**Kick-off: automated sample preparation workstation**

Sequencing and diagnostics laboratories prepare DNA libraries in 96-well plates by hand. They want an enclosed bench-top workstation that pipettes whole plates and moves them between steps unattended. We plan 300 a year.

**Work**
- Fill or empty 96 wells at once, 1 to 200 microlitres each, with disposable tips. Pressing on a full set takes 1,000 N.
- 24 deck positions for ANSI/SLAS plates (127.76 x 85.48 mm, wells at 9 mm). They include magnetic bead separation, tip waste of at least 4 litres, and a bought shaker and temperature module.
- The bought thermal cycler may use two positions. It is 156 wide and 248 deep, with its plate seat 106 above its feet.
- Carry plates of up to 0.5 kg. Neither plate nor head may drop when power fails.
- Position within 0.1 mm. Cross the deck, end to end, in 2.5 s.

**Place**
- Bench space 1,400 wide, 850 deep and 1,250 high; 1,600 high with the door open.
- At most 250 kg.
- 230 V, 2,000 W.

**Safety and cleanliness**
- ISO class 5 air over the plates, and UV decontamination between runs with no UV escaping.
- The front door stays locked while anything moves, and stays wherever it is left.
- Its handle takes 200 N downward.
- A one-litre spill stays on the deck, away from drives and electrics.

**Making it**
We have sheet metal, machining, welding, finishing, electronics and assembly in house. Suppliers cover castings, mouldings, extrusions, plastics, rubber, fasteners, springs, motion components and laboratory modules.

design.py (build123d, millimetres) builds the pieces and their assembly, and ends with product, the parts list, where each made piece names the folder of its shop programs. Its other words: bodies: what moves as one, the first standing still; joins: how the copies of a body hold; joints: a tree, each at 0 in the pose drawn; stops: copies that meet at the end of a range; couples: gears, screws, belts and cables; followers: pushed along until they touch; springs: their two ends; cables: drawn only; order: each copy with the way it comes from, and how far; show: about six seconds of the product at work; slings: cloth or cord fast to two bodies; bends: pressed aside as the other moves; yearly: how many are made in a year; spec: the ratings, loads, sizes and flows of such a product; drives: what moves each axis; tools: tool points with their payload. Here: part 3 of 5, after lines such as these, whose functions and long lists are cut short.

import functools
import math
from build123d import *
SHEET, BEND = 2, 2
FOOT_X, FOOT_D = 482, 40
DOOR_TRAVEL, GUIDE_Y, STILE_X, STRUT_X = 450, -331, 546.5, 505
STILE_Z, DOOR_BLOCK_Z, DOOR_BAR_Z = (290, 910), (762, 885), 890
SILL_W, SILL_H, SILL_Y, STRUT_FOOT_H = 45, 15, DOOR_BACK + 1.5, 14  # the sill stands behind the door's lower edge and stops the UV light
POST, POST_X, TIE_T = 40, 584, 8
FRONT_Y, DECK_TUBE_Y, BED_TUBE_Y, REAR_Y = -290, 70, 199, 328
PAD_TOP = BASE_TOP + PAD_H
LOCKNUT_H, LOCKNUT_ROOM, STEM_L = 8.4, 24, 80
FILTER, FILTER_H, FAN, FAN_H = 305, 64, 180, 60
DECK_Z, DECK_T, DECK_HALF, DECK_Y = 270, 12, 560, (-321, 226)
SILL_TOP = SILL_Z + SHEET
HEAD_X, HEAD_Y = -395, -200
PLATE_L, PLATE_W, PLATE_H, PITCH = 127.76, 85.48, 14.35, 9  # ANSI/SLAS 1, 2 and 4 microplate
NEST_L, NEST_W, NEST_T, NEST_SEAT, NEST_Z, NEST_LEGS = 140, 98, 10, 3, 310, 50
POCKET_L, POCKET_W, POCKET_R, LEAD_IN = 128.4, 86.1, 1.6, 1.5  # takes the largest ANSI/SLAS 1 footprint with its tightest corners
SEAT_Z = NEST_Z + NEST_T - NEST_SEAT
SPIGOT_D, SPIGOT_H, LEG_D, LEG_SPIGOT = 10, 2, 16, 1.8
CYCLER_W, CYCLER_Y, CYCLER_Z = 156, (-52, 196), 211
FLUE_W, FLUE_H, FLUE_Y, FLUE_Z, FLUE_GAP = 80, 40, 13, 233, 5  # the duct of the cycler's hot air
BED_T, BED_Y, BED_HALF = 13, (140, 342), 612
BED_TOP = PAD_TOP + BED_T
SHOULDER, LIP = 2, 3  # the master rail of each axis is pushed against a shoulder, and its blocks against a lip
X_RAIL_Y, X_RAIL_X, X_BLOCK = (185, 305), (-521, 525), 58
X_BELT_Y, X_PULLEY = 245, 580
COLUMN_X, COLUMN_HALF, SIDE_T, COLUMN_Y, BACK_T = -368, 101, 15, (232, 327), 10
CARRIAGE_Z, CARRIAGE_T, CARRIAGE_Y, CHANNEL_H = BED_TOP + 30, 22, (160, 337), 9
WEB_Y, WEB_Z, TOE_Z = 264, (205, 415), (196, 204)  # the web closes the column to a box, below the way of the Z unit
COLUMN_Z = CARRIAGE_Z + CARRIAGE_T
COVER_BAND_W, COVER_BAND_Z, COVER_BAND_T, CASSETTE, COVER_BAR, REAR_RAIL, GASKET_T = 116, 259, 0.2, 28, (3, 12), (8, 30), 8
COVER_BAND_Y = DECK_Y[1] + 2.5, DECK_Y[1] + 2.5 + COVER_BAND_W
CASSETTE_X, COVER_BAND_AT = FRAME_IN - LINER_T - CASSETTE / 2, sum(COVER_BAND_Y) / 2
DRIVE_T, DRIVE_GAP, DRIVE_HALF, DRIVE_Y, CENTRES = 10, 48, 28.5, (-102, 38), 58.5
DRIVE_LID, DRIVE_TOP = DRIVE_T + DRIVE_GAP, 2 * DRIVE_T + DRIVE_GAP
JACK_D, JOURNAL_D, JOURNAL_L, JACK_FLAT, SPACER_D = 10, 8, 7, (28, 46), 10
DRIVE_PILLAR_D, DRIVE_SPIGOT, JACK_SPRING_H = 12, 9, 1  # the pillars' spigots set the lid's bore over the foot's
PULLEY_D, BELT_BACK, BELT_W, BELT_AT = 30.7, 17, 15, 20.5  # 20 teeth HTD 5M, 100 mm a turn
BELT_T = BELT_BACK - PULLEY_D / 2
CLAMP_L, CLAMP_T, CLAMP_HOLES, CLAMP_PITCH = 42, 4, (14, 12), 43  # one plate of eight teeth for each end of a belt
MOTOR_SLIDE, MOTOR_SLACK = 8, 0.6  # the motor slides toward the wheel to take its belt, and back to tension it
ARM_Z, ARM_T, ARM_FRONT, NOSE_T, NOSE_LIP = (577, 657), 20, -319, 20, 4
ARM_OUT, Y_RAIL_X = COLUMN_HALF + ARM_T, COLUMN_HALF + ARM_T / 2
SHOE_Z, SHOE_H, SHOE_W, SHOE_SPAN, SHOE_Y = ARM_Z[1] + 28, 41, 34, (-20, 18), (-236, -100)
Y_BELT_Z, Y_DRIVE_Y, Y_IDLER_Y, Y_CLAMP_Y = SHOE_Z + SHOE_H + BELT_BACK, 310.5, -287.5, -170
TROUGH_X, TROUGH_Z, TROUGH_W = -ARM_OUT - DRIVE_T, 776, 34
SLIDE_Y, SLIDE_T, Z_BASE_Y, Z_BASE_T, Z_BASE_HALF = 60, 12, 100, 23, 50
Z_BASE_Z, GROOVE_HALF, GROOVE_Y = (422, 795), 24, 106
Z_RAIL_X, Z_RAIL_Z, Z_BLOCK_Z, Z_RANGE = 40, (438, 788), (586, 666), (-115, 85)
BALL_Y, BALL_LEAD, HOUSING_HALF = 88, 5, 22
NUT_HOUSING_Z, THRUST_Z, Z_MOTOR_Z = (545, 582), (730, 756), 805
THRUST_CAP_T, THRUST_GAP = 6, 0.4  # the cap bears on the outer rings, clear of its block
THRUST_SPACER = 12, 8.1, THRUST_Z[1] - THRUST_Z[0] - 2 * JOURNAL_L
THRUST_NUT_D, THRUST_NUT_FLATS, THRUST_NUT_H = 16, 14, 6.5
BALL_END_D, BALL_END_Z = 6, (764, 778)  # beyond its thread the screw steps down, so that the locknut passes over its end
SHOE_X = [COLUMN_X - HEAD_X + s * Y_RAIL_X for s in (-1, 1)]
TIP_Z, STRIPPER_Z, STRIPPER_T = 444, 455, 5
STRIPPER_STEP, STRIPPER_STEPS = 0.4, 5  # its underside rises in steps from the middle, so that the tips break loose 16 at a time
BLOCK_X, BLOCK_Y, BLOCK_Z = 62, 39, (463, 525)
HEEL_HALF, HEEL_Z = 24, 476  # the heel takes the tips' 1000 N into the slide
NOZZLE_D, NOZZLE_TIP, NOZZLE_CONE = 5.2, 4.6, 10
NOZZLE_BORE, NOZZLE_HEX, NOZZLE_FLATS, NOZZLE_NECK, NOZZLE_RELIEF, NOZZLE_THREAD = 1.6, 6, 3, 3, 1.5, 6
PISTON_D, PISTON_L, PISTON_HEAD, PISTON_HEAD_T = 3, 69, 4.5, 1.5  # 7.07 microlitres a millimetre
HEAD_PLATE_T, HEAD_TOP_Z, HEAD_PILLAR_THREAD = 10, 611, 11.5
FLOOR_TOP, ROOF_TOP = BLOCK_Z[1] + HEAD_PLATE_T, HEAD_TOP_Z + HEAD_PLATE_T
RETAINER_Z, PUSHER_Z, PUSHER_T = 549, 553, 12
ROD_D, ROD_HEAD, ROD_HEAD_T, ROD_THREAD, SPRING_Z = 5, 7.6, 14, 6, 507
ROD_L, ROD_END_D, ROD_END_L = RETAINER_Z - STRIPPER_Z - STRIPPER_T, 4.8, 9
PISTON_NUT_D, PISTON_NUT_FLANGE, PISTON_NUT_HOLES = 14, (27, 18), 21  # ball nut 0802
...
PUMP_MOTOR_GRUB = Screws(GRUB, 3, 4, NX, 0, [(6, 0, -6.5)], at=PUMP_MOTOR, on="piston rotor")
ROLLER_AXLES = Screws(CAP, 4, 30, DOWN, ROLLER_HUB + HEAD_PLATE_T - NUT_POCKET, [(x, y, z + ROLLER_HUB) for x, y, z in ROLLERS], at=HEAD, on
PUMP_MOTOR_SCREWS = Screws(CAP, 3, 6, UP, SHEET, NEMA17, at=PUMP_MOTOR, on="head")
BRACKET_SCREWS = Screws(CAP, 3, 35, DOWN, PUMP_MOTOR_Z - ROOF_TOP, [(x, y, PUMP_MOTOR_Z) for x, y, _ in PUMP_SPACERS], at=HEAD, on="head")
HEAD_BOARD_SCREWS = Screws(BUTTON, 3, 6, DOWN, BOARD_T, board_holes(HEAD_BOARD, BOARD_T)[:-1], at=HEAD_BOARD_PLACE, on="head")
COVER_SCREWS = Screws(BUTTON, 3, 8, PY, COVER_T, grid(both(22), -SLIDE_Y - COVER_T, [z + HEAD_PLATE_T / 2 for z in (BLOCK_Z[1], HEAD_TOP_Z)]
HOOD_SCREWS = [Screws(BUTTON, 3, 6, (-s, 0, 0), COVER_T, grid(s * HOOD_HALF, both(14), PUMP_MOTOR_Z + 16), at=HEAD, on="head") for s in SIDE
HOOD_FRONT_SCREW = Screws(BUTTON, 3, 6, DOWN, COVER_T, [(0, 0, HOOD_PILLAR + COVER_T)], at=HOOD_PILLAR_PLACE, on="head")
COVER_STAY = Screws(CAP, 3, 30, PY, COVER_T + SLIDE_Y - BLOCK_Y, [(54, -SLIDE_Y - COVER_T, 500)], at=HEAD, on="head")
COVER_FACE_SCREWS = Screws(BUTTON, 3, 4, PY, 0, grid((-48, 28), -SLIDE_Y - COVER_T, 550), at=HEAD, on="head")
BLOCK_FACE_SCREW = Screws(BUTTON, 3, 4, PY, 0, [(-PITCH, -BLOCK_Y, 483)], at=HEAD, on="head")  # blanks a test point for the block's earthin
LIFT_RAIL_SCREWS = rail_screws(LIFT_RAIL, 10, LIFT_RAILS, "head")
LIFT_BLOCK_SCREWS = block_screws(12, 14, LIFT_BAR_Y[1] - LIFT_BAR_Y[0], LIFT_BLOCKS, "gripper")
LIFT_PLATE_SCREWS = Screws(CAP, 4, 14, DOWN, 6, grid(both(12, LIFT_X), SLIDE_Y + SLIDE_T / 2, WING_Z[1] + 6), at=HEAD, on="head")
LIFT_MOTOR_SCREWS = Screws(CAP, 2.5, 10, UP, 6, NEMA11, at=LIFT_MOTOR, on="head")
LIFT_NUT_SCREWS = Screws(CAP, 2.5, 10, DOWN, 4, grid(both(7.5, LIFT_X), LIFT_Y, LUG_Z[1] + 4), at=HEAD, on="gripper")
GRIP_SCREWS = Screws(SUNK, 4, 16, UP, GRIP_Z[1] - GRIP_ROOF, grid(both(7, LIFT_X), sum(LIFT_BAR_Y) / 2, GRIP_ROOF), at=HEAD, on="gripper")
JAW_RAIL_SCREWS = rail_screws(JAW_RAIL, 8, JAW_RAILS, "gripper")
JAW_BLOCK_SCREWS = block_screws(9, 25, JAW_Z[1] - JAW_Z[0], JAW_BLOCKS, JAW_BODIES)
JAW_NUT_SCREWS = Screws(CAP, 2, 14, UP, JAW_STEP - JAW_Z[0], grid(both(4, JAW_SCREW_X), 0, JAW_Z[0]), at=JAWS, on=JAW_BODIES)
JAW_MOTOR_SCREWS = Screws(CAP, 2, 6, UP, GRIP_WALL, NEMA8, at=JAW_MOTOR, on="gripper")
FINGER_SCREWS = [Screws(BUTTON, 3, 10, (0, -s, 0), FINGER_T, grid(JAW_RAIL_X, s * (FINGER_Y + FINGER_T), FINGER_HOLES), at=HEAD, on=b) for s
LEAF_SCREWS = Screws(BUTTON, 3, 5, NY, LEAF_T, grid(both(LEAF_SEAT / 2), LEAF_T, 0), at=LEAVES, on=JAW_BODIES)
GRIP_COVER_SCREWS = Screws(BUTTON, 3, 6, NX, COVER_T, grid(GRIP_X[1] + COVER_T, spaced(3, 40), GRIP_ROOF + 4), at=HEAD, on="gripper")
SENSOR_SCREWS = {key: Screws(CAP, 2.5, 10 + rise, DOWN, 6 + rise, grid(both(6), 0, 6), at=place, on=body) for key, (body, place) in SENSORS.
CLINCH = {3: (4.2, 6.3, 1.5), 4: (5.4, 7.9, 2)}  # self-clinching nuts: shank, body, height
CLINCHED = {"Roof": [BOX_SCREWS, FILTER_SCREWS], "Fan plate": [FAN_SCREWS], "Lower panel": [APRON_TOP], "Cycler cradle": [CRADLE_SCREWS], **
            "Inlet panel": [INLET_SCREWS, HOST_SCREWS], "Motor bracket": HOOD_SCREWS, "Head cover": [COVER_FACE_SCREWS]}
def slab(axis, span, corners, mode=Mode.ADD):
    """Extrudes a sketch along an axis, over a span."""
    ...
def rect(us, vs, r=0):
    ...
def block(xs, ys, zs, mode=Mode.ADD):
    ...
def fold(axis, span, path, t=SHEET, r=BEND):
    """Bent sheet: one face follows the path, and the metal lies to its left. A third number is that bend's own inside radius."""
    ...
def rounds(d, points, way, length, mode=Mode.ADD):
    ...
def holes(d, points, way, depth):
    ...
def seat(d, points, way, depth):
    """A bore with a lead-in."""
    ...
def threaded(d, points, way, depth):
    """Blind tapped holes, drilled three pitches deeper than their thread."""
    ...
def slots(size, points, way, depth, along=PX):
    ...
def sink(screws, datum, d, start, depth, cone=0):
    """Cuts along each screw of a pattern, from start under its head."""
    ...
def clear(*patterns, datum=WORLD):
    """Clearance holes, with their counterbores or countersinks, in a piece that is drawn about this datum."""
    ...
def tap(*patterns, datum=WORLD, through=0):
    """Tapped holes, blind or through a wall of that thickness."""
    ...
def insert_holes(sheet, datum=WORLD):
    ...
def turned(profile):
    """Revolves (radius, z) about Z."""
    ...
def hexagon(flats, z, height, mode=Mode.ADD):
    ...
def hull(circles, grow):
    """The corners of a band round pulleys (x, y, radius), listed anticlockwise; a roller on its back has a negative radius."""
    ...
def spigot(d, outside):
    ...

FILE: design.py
# ---------------------------------------------------------------- X axis and column
def make_bed():
    x, y, (front, rear) = DECK_HALF, REAR_Y - POST / 2 - 4, BED_Y
    right, rail = [(BED_HALF, front, 3), (BED_HALF, y, 3), (x, y, 7), (x, rear, 3)], X_RAIL_Y[0] - X_RAIL[0] / 2
    with BuildPart() as p:
        slab("z", (PAD_TOP, BED_TOP), right + [(-u, v, r) for u, v, r in right[::-1]])
        block(X_RAIL_X, (rail - 10, rail), (BED_TOP, BED_TOP + SHOULDER))
        clear(BED_SCREWS)
        holes(6 + FIT, BED_DOWELS[:1], DOWN, BED_T)
        slots(DOWEL_SLOT, BED_DOWELS[1:], DOWN, BED_T)
        holes(5, X_BUFFERS, DOWN, BED_T)
        tap(X_RAIL_SCREWS, X_FOOT_SCREWS, X_IDLER_SCREWS, SENSOR_SCREWS["x"], CLIP_SCREWS["bed"])
    return p.part


def pillar_seats(z, way):
    """Two opposite pillars locate the lid; the other two are free in their recesses."""
    first, *free, last = at_height(DRIVE_PILLARS, z)
    holes(DRIVE_SPIGOT + FIT, [first, last], way, SPIGOT_H)
    holes(DRIVE_SPIGOT + 0.5, free, way, SPIGOT_H)


def drive_plate(ys):
    slab("z", (0, DRIVE_T), rect(both(DRIVE_HALF), ys, 4))
    seat(22 + FIT, [(0, 0, DRIVE_T)], DOWN, JOURNAL_L)  # 608 bearing, which slips in
    holes(17, [(0, 0, 0)], UP, DRIVE_T)
    holes(5, DRIVE_PILLARS, DOWN, DRIVE_T)
    pillar_seats(DRIVE_T, DOWN)


def make_x_drive_foot():
    with BuildPart() as p:
        drive_plate(DRIVE_Y)
        clear(X_FOOT_SCREWS, datum=X_DRIVE)
    return p.part


def make_y_drive_foot():
    with BuildPart() as p:
        drive_plate((DRIVE_Y[0], 147))
        clear(Y_FOOT_SCREWS, datum=Y_DRIVE)
        holes(6 + FIT, Y_DRIVE_DOWELS, UP, DRIVE_T)
        tap(TROUGH_SCREWS, datum=Y_DRIVE, through=DRIVE_T)
    return p.part


def make_drive_lid():
    with BuildPart() as p:
        slab("z", (DRIVE_LID, DRIVE_TOP), rect(both(DRIVE_HALF), DRIVE_Y, 4))
        seat(22 + FIT, [(0, 0, DRIVE_LID)], UP, JOURNAL_L + JACK_SPRING_H)  # 608 bearing, floating on its spring
        pillar_seats(DRIVE_LID, UP)
        holes(17, [(0, 0, DRIVE_LID)], UP, DRIVE_T)
        slots((38.2, 38.2 + MOTOR_SLIDE + MOTOR_SLACK), [(0, (MOTOR_SLIDE - MOTOR_SLACK) / 2 - CENTRES, DRIVE_LID)], UP, DRIVE_T)  # NEMA 23 pilot
        clear(DRIVE_SCREWS, datum=X_DRIVE)
        tap(MOTOR_SCREWS, datum=X_DRIVE, through=DRIVE_T)
    return p.part


def sleeve(d, bore, length):
    with BuildPart() as p:
        Cylinder(d / 2, length, align=FROM_BASE)
        Cylinder(bore / 2, length, align=FROM_BASE, mode=CUT)
    return p.part


def drive_pillar_end():
    return [(METRIC[5][1] / 2, -LEG_SPIGOT), *spigot(DRIVE_SPIGOT - FIT, DRIVE_PILLAR_D)]


def make_drive_pillar():
    with BuildPart() as p:
        turned(drive_pillar_end() + [(r, DRIVE_GAP - z) for r, z in drive_pillar_end()[::-1]])
    return p.part


def jack_end(stock=0.0):
    r = JOURNAL_D / 2 + 0.003 + stock  # k5 seat
    return [(0, -JOURNAL_L), (r - 0.4 - stock, -JOURNAL_L), (r, 0.4 + stock - JOURNAL_L), (r, 0), (JACK_D / 2 - 0.3, 0), (JACK_D / 2 - 0.01, 0.3)]


def make_jack_shaft():
    with BuildPart() as p:
        turned([(r, DRIVE_T + z) for r, z in jack_end()] + [(r, DRIVE_LID - z) for r, z in jack_end()[::-1]])
        block((JACK_D / 2 - 0.5, JACK_D), both(JACK_D), JACK_FLAT, CUT)
    return p.part


def make_x_idler_plate():
    with BuildPart() as p:
        slab("z", (0, DRIVE_T), rect(both(22), both(37), 4))
        holes(5, [(0, 0, 0)], UP, DRIVE_T)
        slots((14, 5.5), grid(0, both(28), 0), UP, DRIVE_T)  # the slots tension the belt
    return p.part


def make_y_idler_plate():
    with BuildPart() as p:
        slab("z", (0, DRIVE_T), rect((-17, 13), (-60, 165), 4))
        slots((12, 5.5), [(0, 0, 0)], UP, DRIVE_T)  # the axle slides to tension the belt
        slots((16, 9.5), [(0, 0, 0)], UP, 5.5)
        holes(6 + FIT, Y_IDLER_DOWELS, UP, DRIVE_T)
        clear(Y_IDLER_SCREWS, datum=Y_IDLER)
        tap(TROUGH_SCREWS, datum=Y_IDLER, through=DRIVE_T)
    return p.part


def make_x_carriage():
    lip = X_RAIL_Y[0] + GUIDES[20][1][0] / 2
    with BuildPart() as p:
        slab("z", (CARRIAGE_Z, COLUMN_Z), rect(both(COLUMN_HALF), CARRIAGE_Y, 1))
        block(both(COLUMN_HALF - 4), (lip, lip + 6), (CARRIAGE_Z - LIP, CARRIAGE_Z))
        block(both(COLUMN_HALF), (X_BELT_Y - BELT_BACK - 12, X_BELT_Y - 2), (CARRIAGE_Z, CARRIAGE_Z + CHANNEL_H), CUT)  # unscrewed, the belt block slides out along this with its clamps
        holes(6 - FIT, COLUMN_DOWELS, DOWN, CARRIAGE_T)
        clear(X_BLOCK_SCREWS, BELT_BLOCK_SCREWS, SIDE_SCREWS, datum=COLUMN)
        tap(X_CHAIN_SCREWS, SADDLE_SCREWS["carriage"], datum=COLUMN)
    return p.part


def make_belt_block():
    y = X_BELT_Y - BELT_BACK
    with BuildPart() as p:
        slab("y", (y - 10, y), rect(both(CLAMP_PITCH), (BED_TOP + 3, CARRIAGE_Z + CHANNEL_H), 1))
        tap(CLAMP_SCREWS, datum=COLUMN, through=10)
        tap(BELT_BLOCK_SCREWS, datum=COLUMN)
    return p.part


def make_column_side():
    front, rear = COLUMN_Y
    toe = CARRIAGE_Y[0] + 8
    with BuildPart() as p:
        slab("x", (COLUMN_HALF - SIDE_T, COLUMN_HALF), [(toe, COLUMN_Z), (rear, COLUMN_Z), (rear, ARM_Z[1]), (front, ARM_Z[1]), (front, TOE_Z[1], 10), (toe, TOE_Z[0], 4)])
        holes(6 + FIT, COLUMN_DOWELS, UP, 12)
        clear(WEB_SCREWS[1], datum=COLUMN)
        tap(SIDE_SCREWS, BACK_SCREWS, datum=COLUMN)
        tap(ARM_SCREWS[1], COVER_BAR_SCREWS, datum=COLUMN, through=SIDE_T)
        holes(8 - FIT, ARM_DOWELS, NX, SIDE_T)
    return p.part


def make_column_back():
    with BuildPart() as p:
        slab("y", (COLUMN_Y[1], COLUMN_Y[1] + BACK_T), rect(both(COLUMN_HALF), (COLUMN_Z, ARM_Z[1])))
        clear(BACK_SCREWS, datum=COLUMN)
        tap(SADDLE_SCREWS["back"], MAST_SCREWS, datum=COLUMN, through=BACK_T)
    return p.part


def make_column_web():
    with BuildPart() as p:
        slab("y", (WEB_Y, WEB_Y + BACK_T), rect(both(COLUMN_HALF - SIDE_T), WEB_Z))
        tap(*WEB_SCREWS, datum=COLUMN)
        tap(SHELF_SCREWS, datum=COLUMN, through=BACK_T)
    return p.part


def make_column_shelf():  # closes the column in front of its web, level with the roll-up covers
    z = COVER_BAND_Z - COVER_T
    with BuildPart() as p:
        fold("x", both(COLUMN_HALF - SIDE_T - 0.3), [(COVER_BAND_Y[0], z), (WEB_Y, z), (WEB_Y, z + 22)], COVER_T, COVER_T)
        clear(SHELF_SCREWS, datum=COLUMN)
    return p.part


def make_column_gasket():  # closes it behind the web, round the leads
    lane, zs = COLUMN_Y[1] - SADDLE_H, (COVER_BAND_Z - GASKET_T, COVER_BAND_Z)
    with BuildPart() as p:
        block(both(COLUMN_HALF - SIDE_T), (WEB_Y + BACK_T, COLUMN_Y[1]), zs)
        holes(15, [(COLUMN_LANE_X, lane, zs[0])], UP, GASKET_T)
        block(both(1, COLUMN_LANE_X), (lane, COLUMN_Y[1]), zs, CUT)  # the leads are pushed in through this slit
    return p.part


def make_harness_mast():
    right, (low, top) = COLUMN_LANE_X + SADDLE[0] / 2 + HOLDER_WALL, MAST_Z
    with BuildPart() as p:
        slab("y", (MAST_Y, COLUMN_Y[1]), [(right - MAST_W, low, 3), (right, low, 3), (right, top, 10), (MAST_REACH, top, 3), (MAST_REACH, top - MAST_W, 3), (right - MAST_W, top - MAST_W, 10)])
        clear(MAST_SCREWS, datum=COLUMN)
        tap(SADDLE_SCREWS["mast"], datum=COLUMN, through=MAST_T)
    return p.part


def make_x_chain_bracket():
    with BuildPart() as p:
        fold("x", both(24), [(CARRIAGE_Y[0], CARRIAGE_Z + 1), (CARRIAGE_Y[0], X_CHAIN_Z), (X_CHAIN_Y - CHAIN_INSIDE["X"] / 2, X_CHAIN_Z)])
        clear(X_CHAIN_SCREWS, LINK_SCREWS["X chain bracket"], datum=COLUMN)
    return p.part


# ---------------------------------------------------------------- arm
def arm_beam(side):
    s = SIDES[side]
    block((s * COLUMN_HALF, s * ARM_OUT), (ARM_FRONT + NOSE_LIP, COLUMN_Y[1]), ARM_Z)
    holes(8 + FIT, [(s * x, y, z) for x, y, z in ARM_DOWELS], (s, 0, 0), ARM_T)
    clear(ARM_SCREWS[side], NOSE_SCREWS[side], datum=COLUMN)
    tap(Y_RAIL_SCREWS, datum=COLUMN)


def make_left_beam():
    with BuildPart() as p:
        arm_beam(0)
        block((-ARM_OUT, -Y_RAIL_X - Y_RAIL[0] / 2), (ARM_FRONT + NOSE_LIP, COLUMN_Y[1]), (ARM_Z[1], ARM_Z[1] + SHOULDER))
        tap(Y_FOOT_SCREWS, Y_IDLER_SCREWS, datum=COLUMN, through=ARM_T)
        tap(SENSOR_SCREWS["y"], datum=COLUMN)
        holes(6 - FIT, [(COLUMN.inverse() * place).position for place in BELT_DOWELS], PX, DRIVE_T + ARM_T)
    return p.part


def make_right_beam():
    with BuildPart() as p:
        arm_beam(1)
        threaded(5, Y_BUFFERS, DOWN, 9.5)
    return p.part


def make_arm_nose():
    with BuildPart() as p:
        block(both(ARM_OUT), (ARM_FRONT, ARM_FRONT + NOSE_LIP), ARM_Z)
        block(both(COLUMN_HALF), (ARM_FRONT, ARM_FRONT + NOSE_T), ARM_Z)
        slab("y", (ARM_FRONT + 8, ARM_FRONT + NOSE_T), rect(both(COLUMN_HALF - 22), (ARM_Z[0] + 12, ARM_Z[1] - 12), 8), CUT)
        tap(*NOSE_SCREWS, datum=COLUMN)
    return p.part


def make_trough():
    """It lies between the plates of idler and drive, and is screwed to their outer faces by a tab at each end."""
    left, right, ys = TROUGH_X - COVER_T, TROUGH_X + TROUGH_W + COVER_T, (Y_IDLER_Y + 19, Y_DRIVE_Y - DRIVE_HALF - 2)
    with BuildPart() as p:
        fold("y", ys, [(left, TROUGH_Z + 24), (left, TROUGH_Z), (right, TROUGH_Z), (right, TROUGH_Z + 14)], COVER_T, COVER_T)
        slab("x", (left, TROUGH_X), rect(grown(ys, 22), (TROUGH_Z + 8, TROUGH_Z + 24), 2))
        slots((8, 4.5), [(COLUMN.inverse() * place).position for place in TROUGH_SCREWS.places], PX, COVER_T, PY)
        clear(LINK_SCREWS["Chain trough"], datum=COLUMN)
    return p.part


def make_shoe():
    left, right = (x - Y_RAIL_X for x in SHOE_SPAN)
    with BuildPart() as p:
        block((left, right), SHOE_Y, (SHOE_Z, SHOE_Z + SHOE_H))
        block((left, -Y_RAIL_X - SHOE_W / 2), SHOE_Y, (SHOE_Z - LIP, SHOE_Z))
        holes(6 - FIT, [(-Y_RAIL_X, SHOE_Y[1], SHOE_Z + SHOE_H / 2)], NY, 11)
        clear(Y_BLOCK_SCREWS, datum=COLUMN)
        tap(WING_SCREWS, CLAMP_SCREWS, datum=COLUMN)
    return p.part


# ---------------------------------------------------------------- Z unit, behind the head
def make_z_base():
    left, right, half = SHOE_X[0] - SHOE_W / 2, SHOE_X[1] + SHOE_W / 2, Z_BASE_HALF
    (low, high), (under, over) = Z_BASE_Z, (SHOE_Z + 1, SHOE_Z + SHOE_H - 1)
    with BuildPart() as p:
        slab("y", (Z_BASE_Y, Z_BASE_Y + Z_BASE_T), [(-half, low, 3), (half, low, 3), (half, under - 100, 20), (right - SHOE_W + 6, under, 8), (right, under, 2), (right, over + 4, 2), (half, high - 15, 8), (half, high),
                                                    (-half, high), (-half, over + 20, 8), (left + SHOE_W - 2, over, 8), (left, over, 2), (left, under, 2), (left + SHOE_W - 2, under, 8), (-half, under - 30, 8)])
        block(both(GROOVE_HALF), (Z_BASE_Y, GROOVE_Y), Z_BASE_Z, CUT)
        block((-half, -Z_RAIL_X - Z_RAIL[0] / 2), (Z_BASE_Y - SHOULDER, Z_BASE_Y), Z_RAIL_Z)
        sink(HEAD_SCREWS, HEAD, 10.5, -60, 30)  # the key reaches the head's screws through these
        holes(6 + FIT, WING_DOWELS[:1], PY, Z_BASE_T)
        slots(DOWEL_SLOT, WING_DOWELS[1:], PY, 11)
        clear(WING_SCREWS, THRUST_SCREWS, datum=HEAD)
        tap(Z_RAIL_SCREWS, Z_PLATE_SCREWS, Y_CHAIN_SCREWS, datum=HEAD)
        threaded(5, Z_BUFFERS, PY, 9.5)
    return p.part


def make_thrust_block():
    with BuildPart() as p:
        block(both(HOUSING_HALF), (SLIDE_Y + SLIDE_T + 1.5, GROOVE_Y), (THRUST_Z[0] + THRUST_GAP, THRUST_Z[1]))
        seat(22, [(0, BALL_Y, THRUST_Z[0] + THRUST_GAP)], UP, 2 * JOURNAL_L - THRUST_GAP)  # a pair of 708 bearings
        holes(17, [(0, BALL_Y, THRUST_Z[1])], DOWN, 13)
        tap(THRUST_SCREWS, THRUST_CAP_SCREWS, datum=HEAD)
    return p.part


def make_thrust_cap():
    with BuildPart() as p:
        slab("z", (THRUST_Z[0] - THRUST_CAP_T, THRUST_Z[0]), rect(both(HOUSING_HALF), both(14, BALL_Y), 3))
        holes(17, [(0, BALL_Y, THRUST_Z[0])], DOWN, THRUST_CAP_T)
        clear(THRUST_CAP_SCREWS, datum=HEAD)
    return p.part


def make_thrust_spacer():
    return sleeve(*THRUST_SPACER)


def make_z_motor_plate():
    half, front, ear, rear = Z_BASE_HALF, SLIDE_Y - 0.5, SLIDE_Y + SLIDE_T + 2, Z_BASE_Y + Z_BASE_T
    with BuildPart() as p:
        slab("z", (Z_BASE_Z[1], Z_MOTOR_Z), [(-half, front, 1), (half, front, 1), (half, ear, 6.2), (RIBBON_X[0], ear, 1), (RIBBON_X[0], rear, 1), (-half, rear, 1)])
        tap(RIBBON_SCREWS, datum=HEAD)
        holes(38.2, [(0, BALL_Y, Z_MOTOR_Z)], DOWN, 10)  # NEMA 23 pilot
        holes(5, [TOP_BUFFER], UP, 10)
        clear(Z_PLATE_SCREWS, datum=HEAD)
        tap(MOTOR_SCREWS, SENSOR_SCREWS["z"], CLIP_SCREWS["z motor plate"], datum=HEAD, through=10)
    return p.part

def make_y_chain_bracket():
    x, ys, rear, bend = -Z_BASE_HALF, (66, 98), Z_BASE_Y + Z_BASE_T, Y_CHAIN_Z - 12
    with BuildPart() as p:
        slab("x", (x - SHEET, x), [(Z_BASE_Y, 747, 2), (rear, 747, 2), (rear, 810, 6), (ys[1], bend - 14, 6), (ys[1], bend), (ys[0], bend), (ys[0], bend - 14, 6), (Z_BASE_Y, 800, 6)])
        fold("y", ys, [(x, bend - 2), (x, Y_CHAIN_Z), (Y_CHAIN_X - HEAD_X - 15, Y_CHAIN_Z)])
        clear(Y_CHAIN_SCREWS, LINK_SCREWS["Y chain bracket"], datum=HEAD)
    return p.part


def make_nut_housing():
    with BuildPart() as p:
        block(both(HOUSING_HALF), both(16, BALL_Y), NUT_HOUSING_Z)
        seat(24.1, [(0, BALL_Y, NUT_HOUSING_Z[1])], DOWN, NUT_HOUSING_Z[1] - NUT_HOUSING_Z[0])
        tap(BALL_NUT_SCREWS, HOUSING_SCREWS, datum=HEAD)
    return p.part


def make_z_slide():
    with BuildPart() as p:
        slab("y", (SLIDE_Y, SLIDE_Y + SLIDE_T), [(-60, HEEL_Z + 2, 3), (60, HEEL_Z + 2, 3), (60, WING_Z[0], 8), (116, WING_Z[0], 3), (116, WING_Z[1]), (76, WING_Z[1]), (76, 700, 8), (-60, 700, 3)])
        block((-60, -Z_RAIL_X - GUIDES[15][1][0] / 2), (SLIDE_Y + SLIDE_T, SLIDE_Y + SLIDE_T + LIP), grown(Z_BLOCK_Z, 28))
        clear(Z_BLOCK_SCREWS, HOUSING_SCREWS, HEAD_SCREWS, datum=HEAD)
        tap(LIFT_RAIL_SCREWS, datum=HEAD, through=SLIDE_T)
        tap(LIFT_PLATE_SCREWS, datum=HEAD)
        holes(5 - FIT, HEAD_DOWELS, PY, SLIDE_T)
    return p.part


# ---------------------------------------------------------------- pipetting head
def make_cylinder_block():
    low, high = BLOCK_Z
    right = [(BLOCK_X, -BLOCK_Y, 2), (BLOCK_X, BLOCK_Y, 2), (HEEL_HALF, BLOCK_Y, 8.2), (HEEL_HALF, SLIDE_Y, 1)]
    with BuildPart() as p:
        slab("z", BLOCK_Z, right + [(-x, y, r) for x, y, r in right[::-1]])
        block(both(BLOCK_X), (BLOCK_Y, SLIDE_Y), (low, HEEL_Z), CUT)  # the rear finger passes under the heel
        holes(3.3, wells(low), UP, high - low)
        holes(5.6, wells(high), DOWN, 1.9)  # glands of the piston seals, squeezed 13 % and packed with silicone grease
        holes(4, wells(low), UP, NOZZLE_THREAD + 1.5)
        holes(4.6, wells(low), UP, 1.35)  # glands of the nozzle seals, squeezed 20 % on the nozzles' necks
        holes(ROD_D + 0.1, at_height(RODS, low), UP, high - low)
        holes(8.2, at_height(RODS, high), DOWN, high - SPRING_Z)
        holes(4 - FIT, BLOCK_DOWELS, DOWN, 7)
        tap(SEAL_SCREWS, HEAD_SCREWS, COVER_STAY, BLOCK_FACE_SCREW, datum=HEAD)
    return p.part


def nozzle_tip():
    return [(NOZZLE_TIP / 2 - 0.4, 0), (NOZZLE_TIP / 2, 0.6), (NOZZLE_D / 2, NOZZLE_CONE)]  # takes a 200 microlitre tip


def make_nozzle():
    collar = BLOCK_Z[0] - TIP_Z
    neck, top = collar + NOZZLE_RELIEF, collar + NOZZLE_THREAD
    with BuildPart() as p:
        turned([(0, 0), *nozzle_tip(), (NOZZLE_D / 2, collar), (NOZZLE_NECK / 2, collar), (NOZZLE_NECK / 2, neck), (2, neck), (2, top - 0.5), (1.5, top), (0, top)])
        hexagon(NOZZLE_HEX, collar - NOZZLE_FLATS, NOZZLE_FLATS)
        holes(NOZZLE_BORE, [(0, 0, 0)], UP, top)
    return p.part


def piston_profile(stock=0.0):
    r, neck = PISTON_D / 2 + stock, PISTON_L - PISTON_HEAD_T
    return [(0, 0), (r - 0.3, 0), (r, 0.8), (r, neck), (PISTON_HEAD / 2, neck), (PISTON_HEAD / 2, PISTON_L), (0, PISTON_L)]


def make_piston():
    with BuildPart() as p:
        turned(piston_profile())
    return p.part


def head_plate(z):
    slab("z", (z, z + HEAD_PLATE_T), [(-BLOCK_X, -SLIDE_Y, 3), (BLOCK_X, -SLIDE_Y, 3), (BLOCK_X, SLIDE_Y), (-BLOCK_X, SLIDE_Y)])
    holes(11, at_height(LEAD_SCREWS, z), UP, HEAD_PLATE_T)
    holes(5 + FIT, HEAD_DOWELS, NY, 9)
    tap(HEAD_SCREWS, COVER_SCREWS, datum=HEAD)


def make_seal_plate():
    with BuildPart() as p:
        head_plate(BLOCK_Z[1])
        seat(16 + FIT, at_height(LEAD_SCREWS, FLOOR_TOP), DOWN, 5 + WAVE_H)  # 625 bearings, floating on their springs
        holes(3.2, wells(FLOOR_TOP), DOWN, HEAD_PLATE_T)
        holes(8.2, at_height(RODS, FLOOR_TOP), DOWN, HEAD_PLATE_T)
        holes(4 + FIT, BLOCK_DOWELS, UP, HEAD_PLATE_T)
        clear(SEAL_SCREWS, PILLAR_UNDER, datum=HEAD)
    return p.part


def make_head_top():
    with BuildPart() as p:
        head_plate(HEAD_TOP_Z)
        seat(16 - FIT, at_height(LEAD_SCREWS, HEAD_TOP_Z), UP, 5)  # 625 bearings
        slots((METRIC[4][1], METRIC[4][1] + 2 * ROLLER_SLIDE), ROLLERS, DOWN, HEAD_PLATE_T)
        slots((7.2, 11.5 + 2 * ROLLER_SLIDE), at_height(ROLLERS, HEAD_TOP_Z), UP, NUT_POCKET)  # keeps the nut from turning
        holes(7, [(*SENSOR_WAY, HEAD_TOP_Z)], UP, HEAD_PLATE_T)
        holes(5 - FIT, at_height(STOP_PINS, HEAD_TOP_Z), UP, HEAD_PLATE_T)
        clear(PILLAR_ABOVE, datum=HEAD)
        tap(BRACKET_SCREWS, SENSOR_SCREWS["pistons"], datum=HEAD, through=HEAD_PLATE_T)
    return p.part


def make_head_pillar():
    length = HEAD_TOP_Z - FLOOR_TOP
    with BuildPart() as p:
        Cylinder(SPACER_D / 2, length, align=FROM_BASE)
        threaded(4, [(0, 0, 0)], UP, HEAD_PILLAR_THREAD)
        threaded(4, [(0, 0, length)], DOWN, HEAD_PILLAR_THREAD)
    return p.part


def make_retainer():
    with BuildPart() as p:
        slab("z", (RETAINER_Z, PUSHER_Z), rect(both(60.5), both(40.5), 3))
        holes(3.2, wells(RETAINER_Z), UP, PUSHER_Z - RETAINER_Z)
        holes(4.9, wells(PUSHER_Z), DOWN, PISTON_HEAD_T + 0.15)  # the heads float; each stroke is ended from the same side, which takes up their play
        tap(RETAINER_SCREWS, datum=HEAD, through=PUSHER_Z - RETAINER_Z)
    return p.part


def make_piston_plate():
    quarter = [(60.5, 36, 3), (46, 56, 3)]
    half = quarter + [(-x, y, r) for x, y, r in quarter[::-1]]
    with BuildPart() as p:
        slab("z", (PUSHER_Z, PUSHER_Z + PUSHER_T), half + [(-x, -y, r) for x, y, r in half])
        holes(PISTON_NUT_D + 0.1, at_height(LEAD_SCREWS, PUSHER_Z), UP, PUSHER_T)
        clear(RETAINER_SCREWS, datum=HEAD)
        tap(LEAD_NUT_SCREWS, datum=HEAD, through=PUSHER_T)
    return p.part


def stripper_steps():
    """Where each step begins, from the middle, and how far it lies above the lowest."""
    return [(k * PITCH, k * STRIPPER_STEP) for k in range(1, STRIPPER_STEPS + 1)]


def make_stripper():
    with BuildPart() as p:
        slab("z", (STRIPPER_Z, STRIPPER_Z + STRIPPER_T), rect(both(BLOCK_X), both(BLOCK_Y), 3))
        for x, rise in stripper_steps():
            for s in SIDES:
                block((s * x, s * BLOCK_X), both(BLOCK_Y), (STRIPPER_Z, STRIPPER_Z + rise), CUT)
        holes(NOZZLE_D + 0.4, wells(STRIPPER_Z), UP, STRIPPER_T)
        clear(STRIPPER_SCREWS, datum=HEAD)
    return p.part


def make_stripper_rod():
    neck = ROD_L - ROD_HEAD_T
    with BuildPart() as p:
        turned([(0, 0), (ROD_END_D / 2 - 0.2, 0), (ROD_END_D / 2, 0.2), (ROD_END_D / 2, ROD_END_L), (ROD_D / 2, ROD_END_L + 1), (ROD_D / 2, neck), (ROD_HEAD / 2, neck), (ROD_HEAD / 2, ROD_L - 0.4), (ROD_HEAD / 2 - 0.4, ROD_L), (0, ROD_L)])
        threaded(3, [(0, 0, 0)], UP, ROD_THREAD)
    return p.part


SPRING_D, SPRING_WIRE, SPRING_L, SPRING_FREE, SPRING_COILS = 7.4, 0.7, RETAINER_Z - ROD_HEAD_T - SPRING_Z, 34, 13


def make_stripper_spring():
    return sleeve(SPRING_D, SPRING_D - 2 * SPRING_WIRE, SPRING_L)


def make_motor_bracket():
    z, half, front = PUMP_MOTOR_Z - SHEET, HOOD_HALF - COVER_T, HEAD_BOARD_Y + BOARD_GAP
    with BuildPart() as p:
        fold("y", (front + 6, 24), [(-half, z + 26), (-half, z), (half, z), (half, z + 26)])
        fold("x", both(half - 6), [(front, HEAD_BOARD_Z + HEAD_BOARD[1] / 2 + 2), (front, z), (0, z)])
        holes(22.3, [(0, 0, z)], UP, SHEET)  # NEMA 17 pilot
        clear(PUMP_MOTOR_SCREWS, BRACKET_SCREWS, datum=HEAD)
        insert_holes("Motor bracket", HEAD)
    return p.part


def make_head_cover():
    y = -SLIDE_Y - COVER_T
    with BuildPart() as p:
        fold("z", (COVER_Z, ROOF_TOP), [(-COVER_HALF, SLIDE_Y - 1), (-COVER_HALF, y), (COVER_HALF, y), (COVER_HALF, SLIDE_Y - 1)], COVER_T, COVER_T)
        clear(COVER_SCREWS, COVER_STAY, datum=HEAD)
        insert_holes("Head cover", HEAD)
    return p.part


def hood_outline(inset):
    """From the rear over the ridge and down the front."""
    y, slope = -SLIDE_Y - COVER_T + inset, inset * math.tan(math.pi / 8)
    return [(SLIDE_Y - 2, HOOD_TOP - inset), (y - inset + slope + HOOD_TOP - HOOD_EAVE, HOOD_TOP - inset, COVER_T), (y, HOOD_EAVE - slope, COVER_T), (y, ROOF_TOP + 0.5)]


def make_hood():
    with BuildPart() as p:
        fold("x", both(HOOD_HALF), hood_outline(0), COVER_T)
        clear(HOOD_FRONT_SCREW, datum=HEAD)
    return p.part


def make_hood_side():
    with BuildPart() as p:
        slab("x", (HOOD_HALF - COVER_T, HOOD_HALF), [*hood_outline(COVER_T), (SLIDE_Y - 2, ROOF_TOP + 0.5)])
        holes(GROMMET_D, [(HOOD_HALF, *HOOD_HOLE)], NX, COVER_T)  # for the leads on the right and the motor's air on the left
        block((0, HOOD_HALF), (HOOD_HOLE[0], SLIDE_Y), both(4, HOOD_HOLE[1]), CUT)  # the leads slip out here when the hood comes off
        clear(HOOD_SCREWS[1], datum=HEAD)
    return p.part


def board(size):
    with BuildPart() as p:
        block(both(size[0] / 2), both(size[1] / 2), (0, BOARD_T))
        holes(3.2, board_holes(size, 0), UP, BOARD_T)
    return p.part


def make_head_board():
    return board(HEAD_BOARD)


def make_controller_board():
    return board(MAIN_BOARD)


# ---------------------------------------------------------------- gripper
def make_lift_motor_plate():
    (left, right), front, rear, ear, end = both(19, LIFT_X), LIFT_Y - 16, SLIDE_Y + SLIDE_T, RIBBON_X[1], Z_BASE_Y - 2
    with BuildPart() as p:
        slab("z", (WING_Z[1], WING_Z[1] + 6), [(left, front, 2), (right, front, 2), (right, rear, 2), (ear, rear, 4.2), (ear, end), (ear - 12, end, 2), (left, rear, 2)])  # the ear takes the flat cable
        tap(RIBBON_SCREWS, datum=HEAD)
        holes(22.2, [(LIFT_X, LIFT_Y, WING_Z[1])], UP, 6)  # NEMA 11 pilot
        clear(LIFT_PLATE_SCREWS, LIFT_MOTOR_SCREWS, datum=HEAD)
        tap(SENSOR_SCREWS["lift"], datum=HEAD, through=6)
    return p.part


def make_lift_bar():
    front, rear = LIFT_BAR_Y
    with BuildPart() as p:
        slab("x", both(14, LIFT_X), [(front, GRIP_Z[1]), (rear, GRIP_Z[1]), (rear, LUG_Z[1] + 18), (front, LUG_Z[1] + 18), (front, LUG_Z[1], 5.2), (LIFT_Y - 9, LUG_Z[1]), (LIFT_Y - 9, LUG_Z[0]), (front, LUG_Z[0], 5.2)])
        holes(9.2, [(LIFT_X, LIFT_Y, LUG_Z[1])], DOWN, 10)
        clear(LIFT_BLOCK_SCREWS, datum=HEAD)
        tap(GRIP_SCREWS, datum=HEAD)
        tap(LIFT_NUT_SCREWS, datum=HEAD, through=10)
    return p.part


def make_gripper_body():
    inner = GRIP_Y - GRIP_WALL
    with BuildPart() as p:
        block(GRIP_X, both(GRIP_Y), GRIP_Z)
        block(GRIP_X, both(inner), (GRIP_Z[0], GRIP_ROOF), CUT)
        holes(15.2, [(JAW_SCREW_X, GRIP_Y, JAW_SCREW_Z)], NY, GRIP_WALL)  # NEMA 8 pilot
        clear(GRIP_SCREWS, JAW_MOTOR_SCREWS, datum=HEAD)
        tap(JAW_RAIL_SCREWS, SENSOR_SCREWS["jaws"], SENSOR_SCREWS["plate"], datum=HEAD, through=GRIP_Z[1] - GRIP_ROOF)
        tap(GRIP_COVER_SCREWS, datum=HEAD)
    return p.part


def make_gripper_cover():
    with BuildPart() as p:
        slab("x", (GRIP_X[1], GRIP_X[1] + COVER_T), rect(both(GRIP_Y), GRIP_Z, 1))
        clear(GRIP_COVER_SCREWS, datum=HEAD)
    return p.part


def make_jaw():
    with BuildPart() as p:
        block((JAW_SCREW_X - 8, JAW_X[1]), both(JAW_W / 2), JAW_Z)
        block(both(TANG_W / 2, JAW_RAIL_X), both(JAW_W / 2), (TANG_Z, JAW_Z[0]))
        block((JAW_SCREW_X - 8, JAW_X[0]), both(JAW_W / 2), (JAW_STEP, JAW_Z[1]), CUT)
        clear(JAW_BLOCK_SCREWS, JAW_NUT_SCREWS, datum=JAWS[0])
        for s in SIDES:  # it takes its finger on either side
            threaded(3, grid(JAW_RAIL_X, s * JAW_W / 2, FINGER_HOLES), (0, -s, 0), 6)
    return p.part


def make_finger():
    (left, right), (low, high) = FINGER_X, FINGER_Z
    with BuildPart() as p:
        slab("y", (0, FINGER_T), [(FINGER_TIP, low, 2), (right, low, 10), (right, FINGER_TOP, 2), (left, FINGER_TOP, 2), (left, high, 4), (20, high, 20), (FINGER_TIP, high - 4, 2)])
        clear(FINGER_SCREWS[1], datum=HEAD * Pos(0, FINGER_Y, 0))
        tap(LEAF_SCREWS, datum=HEAD * Pos(0, FINGER_Y, 0), through=FINGER_T)
    return p.part


def make_finger_spring():
    arm = [(LEAF_SEAT, 0), (LEAF_KNEE, LEAF_RISE), (LEAF_HALF, LEAF_RISE)]
    with BuildPart() as p:
        fold("z", both(LEAF_W / 2), [(-x, y) for x, y in arm[::-1]] + arm, LEAF_T, 4 * LEAF_T)
        clear(LEAF_SCREWS, datum=LEAVES[0])
    return p.part


def make_finger_pad():
    with BuildPart() as p:
        slab("y", (0, PAD_T), rect(both(PAD_L / 2), both(LEAF_W / 2), 1))
    return p.part


# ---------------------------------------------------------------- bought parts, to their catalogue sizes
@functools.cache
def make_screw(kind, d, length):
    head, key, tip, r = METRIC[d][3], METRIC[d][4], min(0.12 * d, 0.6), d / 2
    shank = [(0, -length), (r - tip, -length), (r, tip - length)]
    crown, top, key = {
        CAP: ([(r, 0), (head / 2, 0), (head / 2, 0.9 * d), (0.45 * head, d)], d, key),
        BUTTON: ([(r, 0), (0.95 * d, 0), (0.95 * d, 0.08 * d), (0.86 * d, 0.22 * d), (0.45 * d, 0.55 * d)], 0.55 * d, (d + 1) / 2),
        SUNK: ([(r, -0.62 * d), (1.12 * d, 0)], 0, (d + 1) / 2),
        GRUB: ([(r, 0)], 0, r)}[kind]
    with BuildPart() as p:
        turned(shank + crown + [(0, top)])
        hexagon(key, top - 0.45 * d, 0.45 * d, CUT)
    return p.part

def screws(name):
    return [place * make_screw(s.kind, s.d, s.length) for s in FASTENERS if s.name == name for place in s.places]


def make_nut(d, flats, height):
    with BuildPart() as p:
        hexagon(flats, 0, height)
        holes(d, [(0, 0, 0)], UP, height)
    return p.part


def make_clinch_nut(d):
    shank, body, height = CLINCH[d]
    with BuildPart() as p:
        turned([(d / 2, -0.9), (shank / 2, -0.9), (shank / 2, 0), (body / 2, 0), (body / 2, height), (d / 2, height)])
    return p.part


def make_hood_pillar():
    with BuildPart() as p:
        hexagon(5.5, 0, HOOD_PILLAR)
        rounds(3, [(0, 0, 0)], DOWN, 6)
        holes(*HOOD_PILLAR_THREADS)
    return p.part


def make_grommet():
    r = GROMMET_D / 2
    with BuildPart() as p:
        turned([(r - 2, -5), (r - 0.5, -5), (r + 0.1, -4), (r + 0.1, 0), (r + 2, 0), (r + 2, 2, 1), (r - 2, 2)])  # the membrane that the leads pierce is left out
    return p.part


def make_holder(window):
    """A cable saddle or clip: its window, which opens to take the leads, and an ear for its screw."""
    (width, height), wall = window, HOLDER_WALL
    with BuildPart() as p:
        slab("y", both(HOLDER_W / 2), [(-width / 2 - wall, 0), (width / 2 + wall + EAR, 0), (width / 2 + wall + EAR, EAR_T), (width / 2 + wall, EAR_T),
                                       (width / 2 + wall, height + 2 * wall, 2 * wall), (-width / 2 - wall, height + 2 * wall, 2 * wall)])
        slab("y", both(HOLDER_W / 2), rect(both(width / 2), (wall, wall + height), wall), CUT)
        holes(METRIC[4][1], [(width / 2 + wall + EAR / 2, 0, 0)], UP, EAR_T)
    return p.part


def make_end_link(inside):
    """The last link of a drag chain, with its tongue and the comb that each lead is tied to."""
    with BuildPart() as p:
        block((-LINK_L, 0), both(inside / 2 + CHAIN_WALL), (0, CHAIN_H))
        block((-LINK_L, 0), both(inside / 2), both(CHAIN_ROOM / 2, CHAIN_H / 2), CUT)
        block((0, LINK_TONGUE), both(inside / 2 + CHAIN_WALL), (0, LINK_T))
        for y in spaced(inside // 6, 6):
            block((LINK_TONGUE - 8, LINK_TONGUE), both(1.2, y), (0, LINK_T), CUT)
        holes(*LINK_THREADS)
    return p.part


def make_ribbon_clamp():
    with BuildPart() as p:
        block(both(RIBBON_HOLES + 3), both(3), (0, RIBBON_CLAMP_T))
        block(both(RIBBON[0] / 2), both(3), (0, RIBBON[1]), CUT)
        holes(METRIC[2.5][1], grid(both(RIBBON_HOLES), 0, 0), UP, RIBBON_CLAMP_T)
    return p.part


def make_cassette():
    with BuildPart() as p:
        slab("y", both(COVER_BAND_W / 2), rect(both(CASSETTE / 2), both(CASSETTE / 2), 3))
        holes(*CASSETTE_THREADS)
    return p.part


def make_cover_band(side):
    """What is drawn out of a cassette, as far as the column."""
    with BuildPart() as p:
        block((side * CASSETTE_X, COLUMN_X + side * COLUMN_HALF), COVER_BAND_Y, (COVER_BAND_Z, COVER_BAND_Z + COVER_BAND_T))
    return p.part


def make_cover_bar():
    with BuildPart() as p:
        block((0, COVER_BAR[0]), both(COVER_BAND_W / 2 - 3), (0, COVER_BAR[1]))
        clear(COVER_BAR_SCREWS, datum=COVER_BARS[1])
    return p.part


def make_gland():
    with BuildPart() as p:
        rounds(GLAND_D, [(0, 0, 0)], DOWN, 8)
        hexagon(19, 0, 3.5)
        turned([(0, 3.5), (10.6, 3.5), (10.6, GLAND_H, 4), (0, GLAND_H)])
        holes(10, [(0, 0, -8)], UP, GLAND_H + 8)  # its insert, which seals and grips each lead in a hole of its own, is left out
    return p.part


def make_pin(d, length):
    with BuildPart() as p:
        Cylinder(d / 2, length, align=FROM_BASE)
    return p.part


def make_o_ring(bore, cord):
    with BuildPart() as p:
        Torus((bore + cord) / 2, cord / 2)
    return p.part


def race(bore, outside, width, gap=0, play=0):
    land, raceway = bore / 2 + 0.16 * (outside - bore) + gap, bore / 2 + 0.11 * (outside - bore) + play
    low, high = both(0.15 * width - play, width / 2)
    return [(land, 0), (land, low), (raceway, low), (raceway, high), (land, high), (land, width)]


def make_inner_ring(bore, outside, width):
    with BuildPart() as p:
        turned([(bore / 2, 0), *race(bore, outside, width), (bore / 2, width)])
    return p.part


def make_outer_ring(bore, outside, width):
    with BuildPart() as p:
        turned([(outside / 2, 0), *race(bore, outside, width, 0.3, 0.05), (outside / 2, width)])
    return p.part


def make_rail(size, length, xs):
    width, height, _, sunk = GUIDES[size][0]
    hole, counterbore = RAIL_BORES[size]
    with BuildPart() as p:
        block(both(length / 2), both(width / 2), (0, height))
        for s in SIDES:
            block(both(length / 2), (s * width / 2, s * 0.43 * width), (0.45 * height, 0.7 * height), CUT)
        holes(hole, grid(xs, 0, 0), UP, height)
        holes(counterbore, grid(xs, 0, height), DOWN, sunk)
    return p.part


def block_threads(size):
    _, _, height, _, across, along, d, depth = GUIDES[size][1]
    return d, grid(both(along / 2), both(across / 2), height), DOWN, depth


def make_guide_block(size):
    (rail_w, rail_h, _, _), (width, length, height, gap, *_) = GUIDES[size]
    with BuildPart() as p:
        block(both(length / 2), both(width / 2), (gap, height))
        block(both(length / 2), both(rail_w / 2 + 0.05), (0, rail_h + 0.2), CUT)
        for s in SIDES:
            block(both(length / 2), (s * width / 2, s * (0.43 * rail_w + 0.05)), (0.45 * rail_h + 0.05, 0.7 * rail_h - 0.05))
        holes(*block_threads(size))
    return p.part


def octagon(half, cut):
    return [(s * a, s * b) for s in SIDES for a, b in ((half, cut - half), (half, half - cut), (half - cut, half), (cut - half, half))]


def make_stepper(side, length, pilot, shaft, pattern, rear=0):
    """Face on z = 0, shaft toward -z; rear: the length of the encoder, and of the brake if there is one."""
    with BuildPart() as p:
        if side == 57:
            slab("z", (0, 5), rect(both(side / 2), both(side / 2), 3))
            slab("z", (5, length), [(s * a, s * b) for s in SIDES for a, b in ((19, -19), (side / 2, -19), (side / 2, 19), (19, 19), (19, side / 2), (-19, side / 2))])
            holes(5, NEMA23, DOWN, 5)
        else:
            slab("z", (0, length), octagon(side / 2, side / 14))
            holes(*pattern)
        if rear:
            slab("z", (length, length + rear), octagon(side / 2 - 1, side / 4 + 2))
        rounds(pilot, [(0, 0, 0)], DOWN, 1.6)
        holes(shaft + 0.1, [(0, 0, -1.6)], UP, length - 2)
        holes(side / 2 + 0.4, [(0, 0, 7.9)], UP, length - 15.8)
    return p.part


def make_rotor(side, length, shaft, out, flat=True, stop_ring=0):
    with BuildPart() as p:
        rounds(shaft, [(0, 0, -out)], UP, out + length - 4)
        rounds(side / 2, [(0, 0, 8)], UP, length - 16)
        if flat:
            block((shaft / 2 - 0.5, shaft), both(shaft), (-out, -3), CUT)
        if stop_ring:
            rounds(stop_ring, [(0, 0, -out)], UP, 2)
    return p.part


def make_pulley(d, bore, teeth, flange=0, hub=None, grub=None, double=False):
    """A toothed pulley. hub: its diameter and span; grub: thread and height of its set screw."""
    with BuildPart() as p:
        rounds(d, [(0, 0, teeth[0])], UP, teeth[1] - teeth[0])
        if flange:
            rounds(flange, grid(0, 0, (teeth[0] - 1, teeth[1])), UP, 1)
        if double:
            rounds(flange, [(0, 0, sum(teeth) / 2 - 0.3)], UP, 0.6)
        if hub:
            rounds(hub[0], [(0, 0, hub[1])], UP, hub[2] - hub[1])
            holes(grub[0], [(0, 0, grub[1])], PX, hub[0])
        holes(bore, [(0, 0, -100)], UP, 200)
    return p.part


def make_belt(circles, thickness, span):
    with BuildPart() as p:
        slab("z", span, hull(circles, thickness))
        slab("z", span, hull(circles, 0), CUT)
    return p.part


def travel_belt(length):
    return make_belt([(0, 0, PULLEY_D / 2), (length, 0, PULLEY_D / 2)], BELT_T, both(BELT_W / 2, BELT_AT))


def make_belt_clamp():
    with BuildPart() as p:
        slab("z", (BELT_T, BELT_T + CLAMP_T), rect(both(CLAMP_L / 2), both(16), 2))
        holes(4.5, grid(both(CLAMP_HOLES[0]), both(CLAMP_HOLES[1]), 0), UP, 10)
    return p.part


def make_foot():
    with BuildPart() as p:
        turned([(0, 0), (FOOT_D / 2, 0, 3), (FOOT_D / 2, 13, 4), (10, 16), (0, 16)])
        hexagon(17, 16, 8)
        rounds(10, [(0, 0, 24)], UP, STEM_L)
    return p.part


def make_buffer(height):
    with BuildPart() as p:
        turned([(0, -8), (2.5, -8), (2.5, 0), (6, 0), (6, height, 2), (0, height)])
    return p.part


def make_sensor():
    with BuildPart() as p:
        block(both(10), both(5), (0, 6))
        holes(2.9, grid(both(6), 0, 0), UP, 6)
    return p.part


STRUT_BODY, STRUT_BORE, STRUT_TOP, STRUT_STUD = (STRUT_FOOT_H, 572), 110, DOOR_BAR_Z - SILL_TOP, 9.5
STRUT_SPARE = 10  # of its stroke is left when the door is shut


def make_strut_tube():
    with BuildPart() as p:
        turned([(0, 4), (3, 4), (3, STRUT_BODY[0]), (9, STRUT_BODY[0]), (9, STRUT_BODY[1], 2), (4.05, STRUT_BODY[1]), (4.05, STRUT_BORE + 8 + DOOR_TRAVEL),
                (7.5, STRUT_BORE + 8 + DOOR_TRAVEL), (7.5, STRUT_BORE - STRUT_SPARE), (0, STRUT_BORE - STRUT_SPARE)])
    return p.part


def make_strut_rod():
    with BuildPart() as p:
        turned([(0, STRUT_BORE), (7.45, STRUT_BORE), (7.45, STRUT_BORE + 8), (4, STRUT_BORE + 8), (4, STRUT_TOP - 4), (5.5, STRUT_TOP - 4), (5.5, STRUT_TOP), (3, STRUT_TOP),
                (3, STRUT_TOP + STRUT_STUD), (0, STRUT_TOP + STRUT_STUD)])
    return p.part


def make_ball_screw():
    with BuildPart() as p:
        rounds(12, [(0, 0, Z_BASE_Z[0] + 2)], UP, THRUST_Z[0] - Z_BASE_Z[0] - 2)
        rounds(8, [(0, 0, THRUST_Z[0])], UP, BALL_END_Z[0] - THRUST_Z[0])
        rounds(BALL_END_D, [(0, 0, BALL_END_Z[0])], UP, BALL_END_Z[1] - BALL_END_Z[0])
        block(both(8), (-8, 0.5 - BALL_END_D / 2), (BALL_END_Z[0] + 1, BALL_END_Z[1]), CUT)
    return p.part


def make_thrust_locknut():
    with BuildPart() as p:
        rounds(THRUST_NUT_D, [(0, 0, 0)], UP, THRUST_NUT_H)
        block(both(THRUST_NUT_D), both(THRUST_NUT_FLATS / 2), (0, THRUST_NUT_H), Mode.INTERSECT)
        holes(8, [(0, 0, 0)], UP, THRUST_NUT_H)
        holes(3, [(0, 0, THRUST_NUT_H / 2)], PX, THRUST_NUT_D)
    return p.part


def make_ball_nut():
    with BuildPart() as p:
        rounds(40, [(0, 0, 0)], UP, 10)
        block(both(20), both(15), (0, 10), Mode.INTERSECT)
        rounds(24, [(0, 0, 0)], DOWN, 32)
        holes(12.1, [(0, 0, 10)], DOWN, 42)
        holes(4.5, grid(both(14), both(8), 0), UP, 10)
    return p.part


def make_coupling():
    with BuildPart() as p:
        rounds(25, [(0, 0, -41)], UP, 30)
        holes(BALL_END_D, [(0, 0, -41)], UP, 15)
        holes(8, [(0, 0, -26)], UP, 15)
        holes(4, grid(0, 0, (-34, -18)), PX, 13)
    return p.part


def make_lead_screw():
    with BuildPart() as p:
        rounds(5, [(0, 0, FLOOR_TOP - 5)], UP, ROOF_TOP + 22 - FLOOR_TOP)
        rounds(8, [(0, 0, FLOOR_TOP)], UP, HEAD_TOP_Z - FLOOR_TOP)
        block((2, 4), both(4), (ROOF_TOP + 1, ROOF_TOP + 17), CUT)
    return p.part


def make_piston_nut():
    flange, flats = PISTON_NUT_FLANGE
    with BuildPart() as p:
        rounds(flange, [(0, 0, 0)], UP, 4)
        block(both(flange), both(flats / 2), (0, 4), Mode.INTERSECT)
        rounds(PISTON_NUT_D, [(0, 0, 0)], DOWN, PUSHER_T)
        holes(8.1, [(0, 0, 4)], DOWN, PUSHER_T + 4)
        holes(METRIC[3][1], grid(both(PISTON_NUT_HOLES / 2), 0, 0), UP, 4)
    return p.part


def make_flange_nut(bore, d, length, span, hole):
    with BuildPart() as p:
        slab("z", (0, 4), rect(both(span / 2 + hole / 2 + 1), both(d / 2 + 0.5), 3))
        rounds(d, [(0, 0, 0)], DOWN, length)
        holes(bore + 0.1, [(0, 0, 4)], DOWN, length + 4)
        holes(hole, grid(both(span / 2), 0, 0), UP, 4)
    return p.part


def make_jaw_nut():
    with BuildPart() as p:
        block(both(6, JAW_SCREW_X), both(7), (JAW_STEP, 2 * JAW_SCREW_Z - JAW_STEP))
        holes(4.1, [(JAW_SCREW_X, -7, JAW_SCREW_Z)], PY, 14)
        holes(*JAW_NUT_THREADS)
    return p.part


def make_unit(size):
    """A boxed electrical unit with two mounting ears."""
    length, width, height = size
    with BuildPart() as p:
        block(both(length / 2), both(width / 2), (0, height))
        block(both(length / 2 + 11), both(9), (0, 2))
        block(both(length / 2 - 5), both(width / 2 + 8), (0, 16))
        holes(4.5, ears(size), DOWN, 2)
    return p.part


def make_module(height):
    with BuildPart() as p:
        slab("z", (0, height - 12), rect(both(NEST_L / 2 - 3), both(NEST_W / 2 - 3), 6))
        slab("z", (height - 12, height), rect(both(NEST_L / 2), both(NEST_W / 2), 4))
        slab("z", (height - NEST_SEAT, height), rect(both(POCKET_L / 2), both(POCKET_W / 2), POCKET_R), CUT)
        holes(*MODULE_THREADS)
    return p.part

def make_cycler():
    deck = NEST_Z - CYCLER_Z
    with BuildPart() as p:
        slab("z", (0, deck), rect(both(CYCLER_W / 2), CYCLER_Y, 6))
        block(both(56), both(38), (deck, SEAT_Z - CYCLER_Z))
        slab("x", both(CYCLER_W / 2 - 8), [(62, deck), (CYCLER_Y[1] - 4, deck), (CYCLER_Y[1] - 4, 124, 4), (62, 124, 8)])  # heated lid, slid open
        holes(5.5, wells(SEAT_Z - CYCLER_Z), DOWN, 10)
        for s in SIDES:
            slots((FLUE_W - 8, 6), grid(s * CYCLER_W / 2, FLUE_Y - CYCLER_AT[1], spaced(3, 9, FLUE_Z - CYCLER_Z)), (-s, 0, 0), 10, PY)  # grilles of its own fan
        holes(*CYCLER_THREADS)
    return p.part


def make_microplate():
    """A skirted PCR plate: open underneath, with thin conical wells."""
    with BuildPart() as well:
        turned([(0, 0.8), (1.3, 0.8), (3.1, 7), (3.1, PLATE_H), (2.75, PLATE_H), (2.75, 7), (1, 1.2), (0, 1.2)])
    with BuildPart() as p:
        slab("z", (0, 3), rect(both(PLATE_L / 2), both(PLATE_W / 2), 3.2))
        slab("z", (3, PLATE_H), rect(both(PLATE_L / 2 - 1.5), both(PLATE_W / 2 - 1.5), 2))
        slab("z", (0, PLATE_H - 1), rect(both(PLATE_L / 2 - 2.7), both(PLATE_W / 2 - 2.7), 1), CUT)
        holes(5.8, wells(PLATE_H), DOWN, 1)
        with Locations(*wells(0)):
            add(well.part)
    return p.part


def make_hepa_filter():
    with BuildPart() as p:
        block(both(FILTER / 2), both(FILTER / 2), (0, FILTER_H))
        for zs in ((0, 6), (FILTER_H - 16, FILTER_H)):
            block(both(FILTER / 2 - 14), both(FILTER / 2 - 14), zs, CUT)
    return p.part


def make_fan(side, height, span):
    with BuildPart() as p:
        slab("z", (0, height), rect(both(side / 2), both(side / 2), side / 18))
        holes(side - 8, [(0, 0, 0)], UP, height)
        rounds(side / 3, [(0, 0, 0)], UP, height - 4)
        with PolarLocations(0, 7):
            Box(side / 2 - 2, side / 15, 3, align=(Align.MIN, Align.CENTER, Align.MIN))
        holes(4.5, grid(both(span / 2), both(span / 2), 0), UP, height)
    return p.part


def make_prefilter():
    with BuildPart() as p:
        slab("z", (0, 12), rect(both(FAN / 2), both(FAN / 2), 10))
        holes(4.5, grid(both(76), both(76), 0), UP, 12)
    return p.part
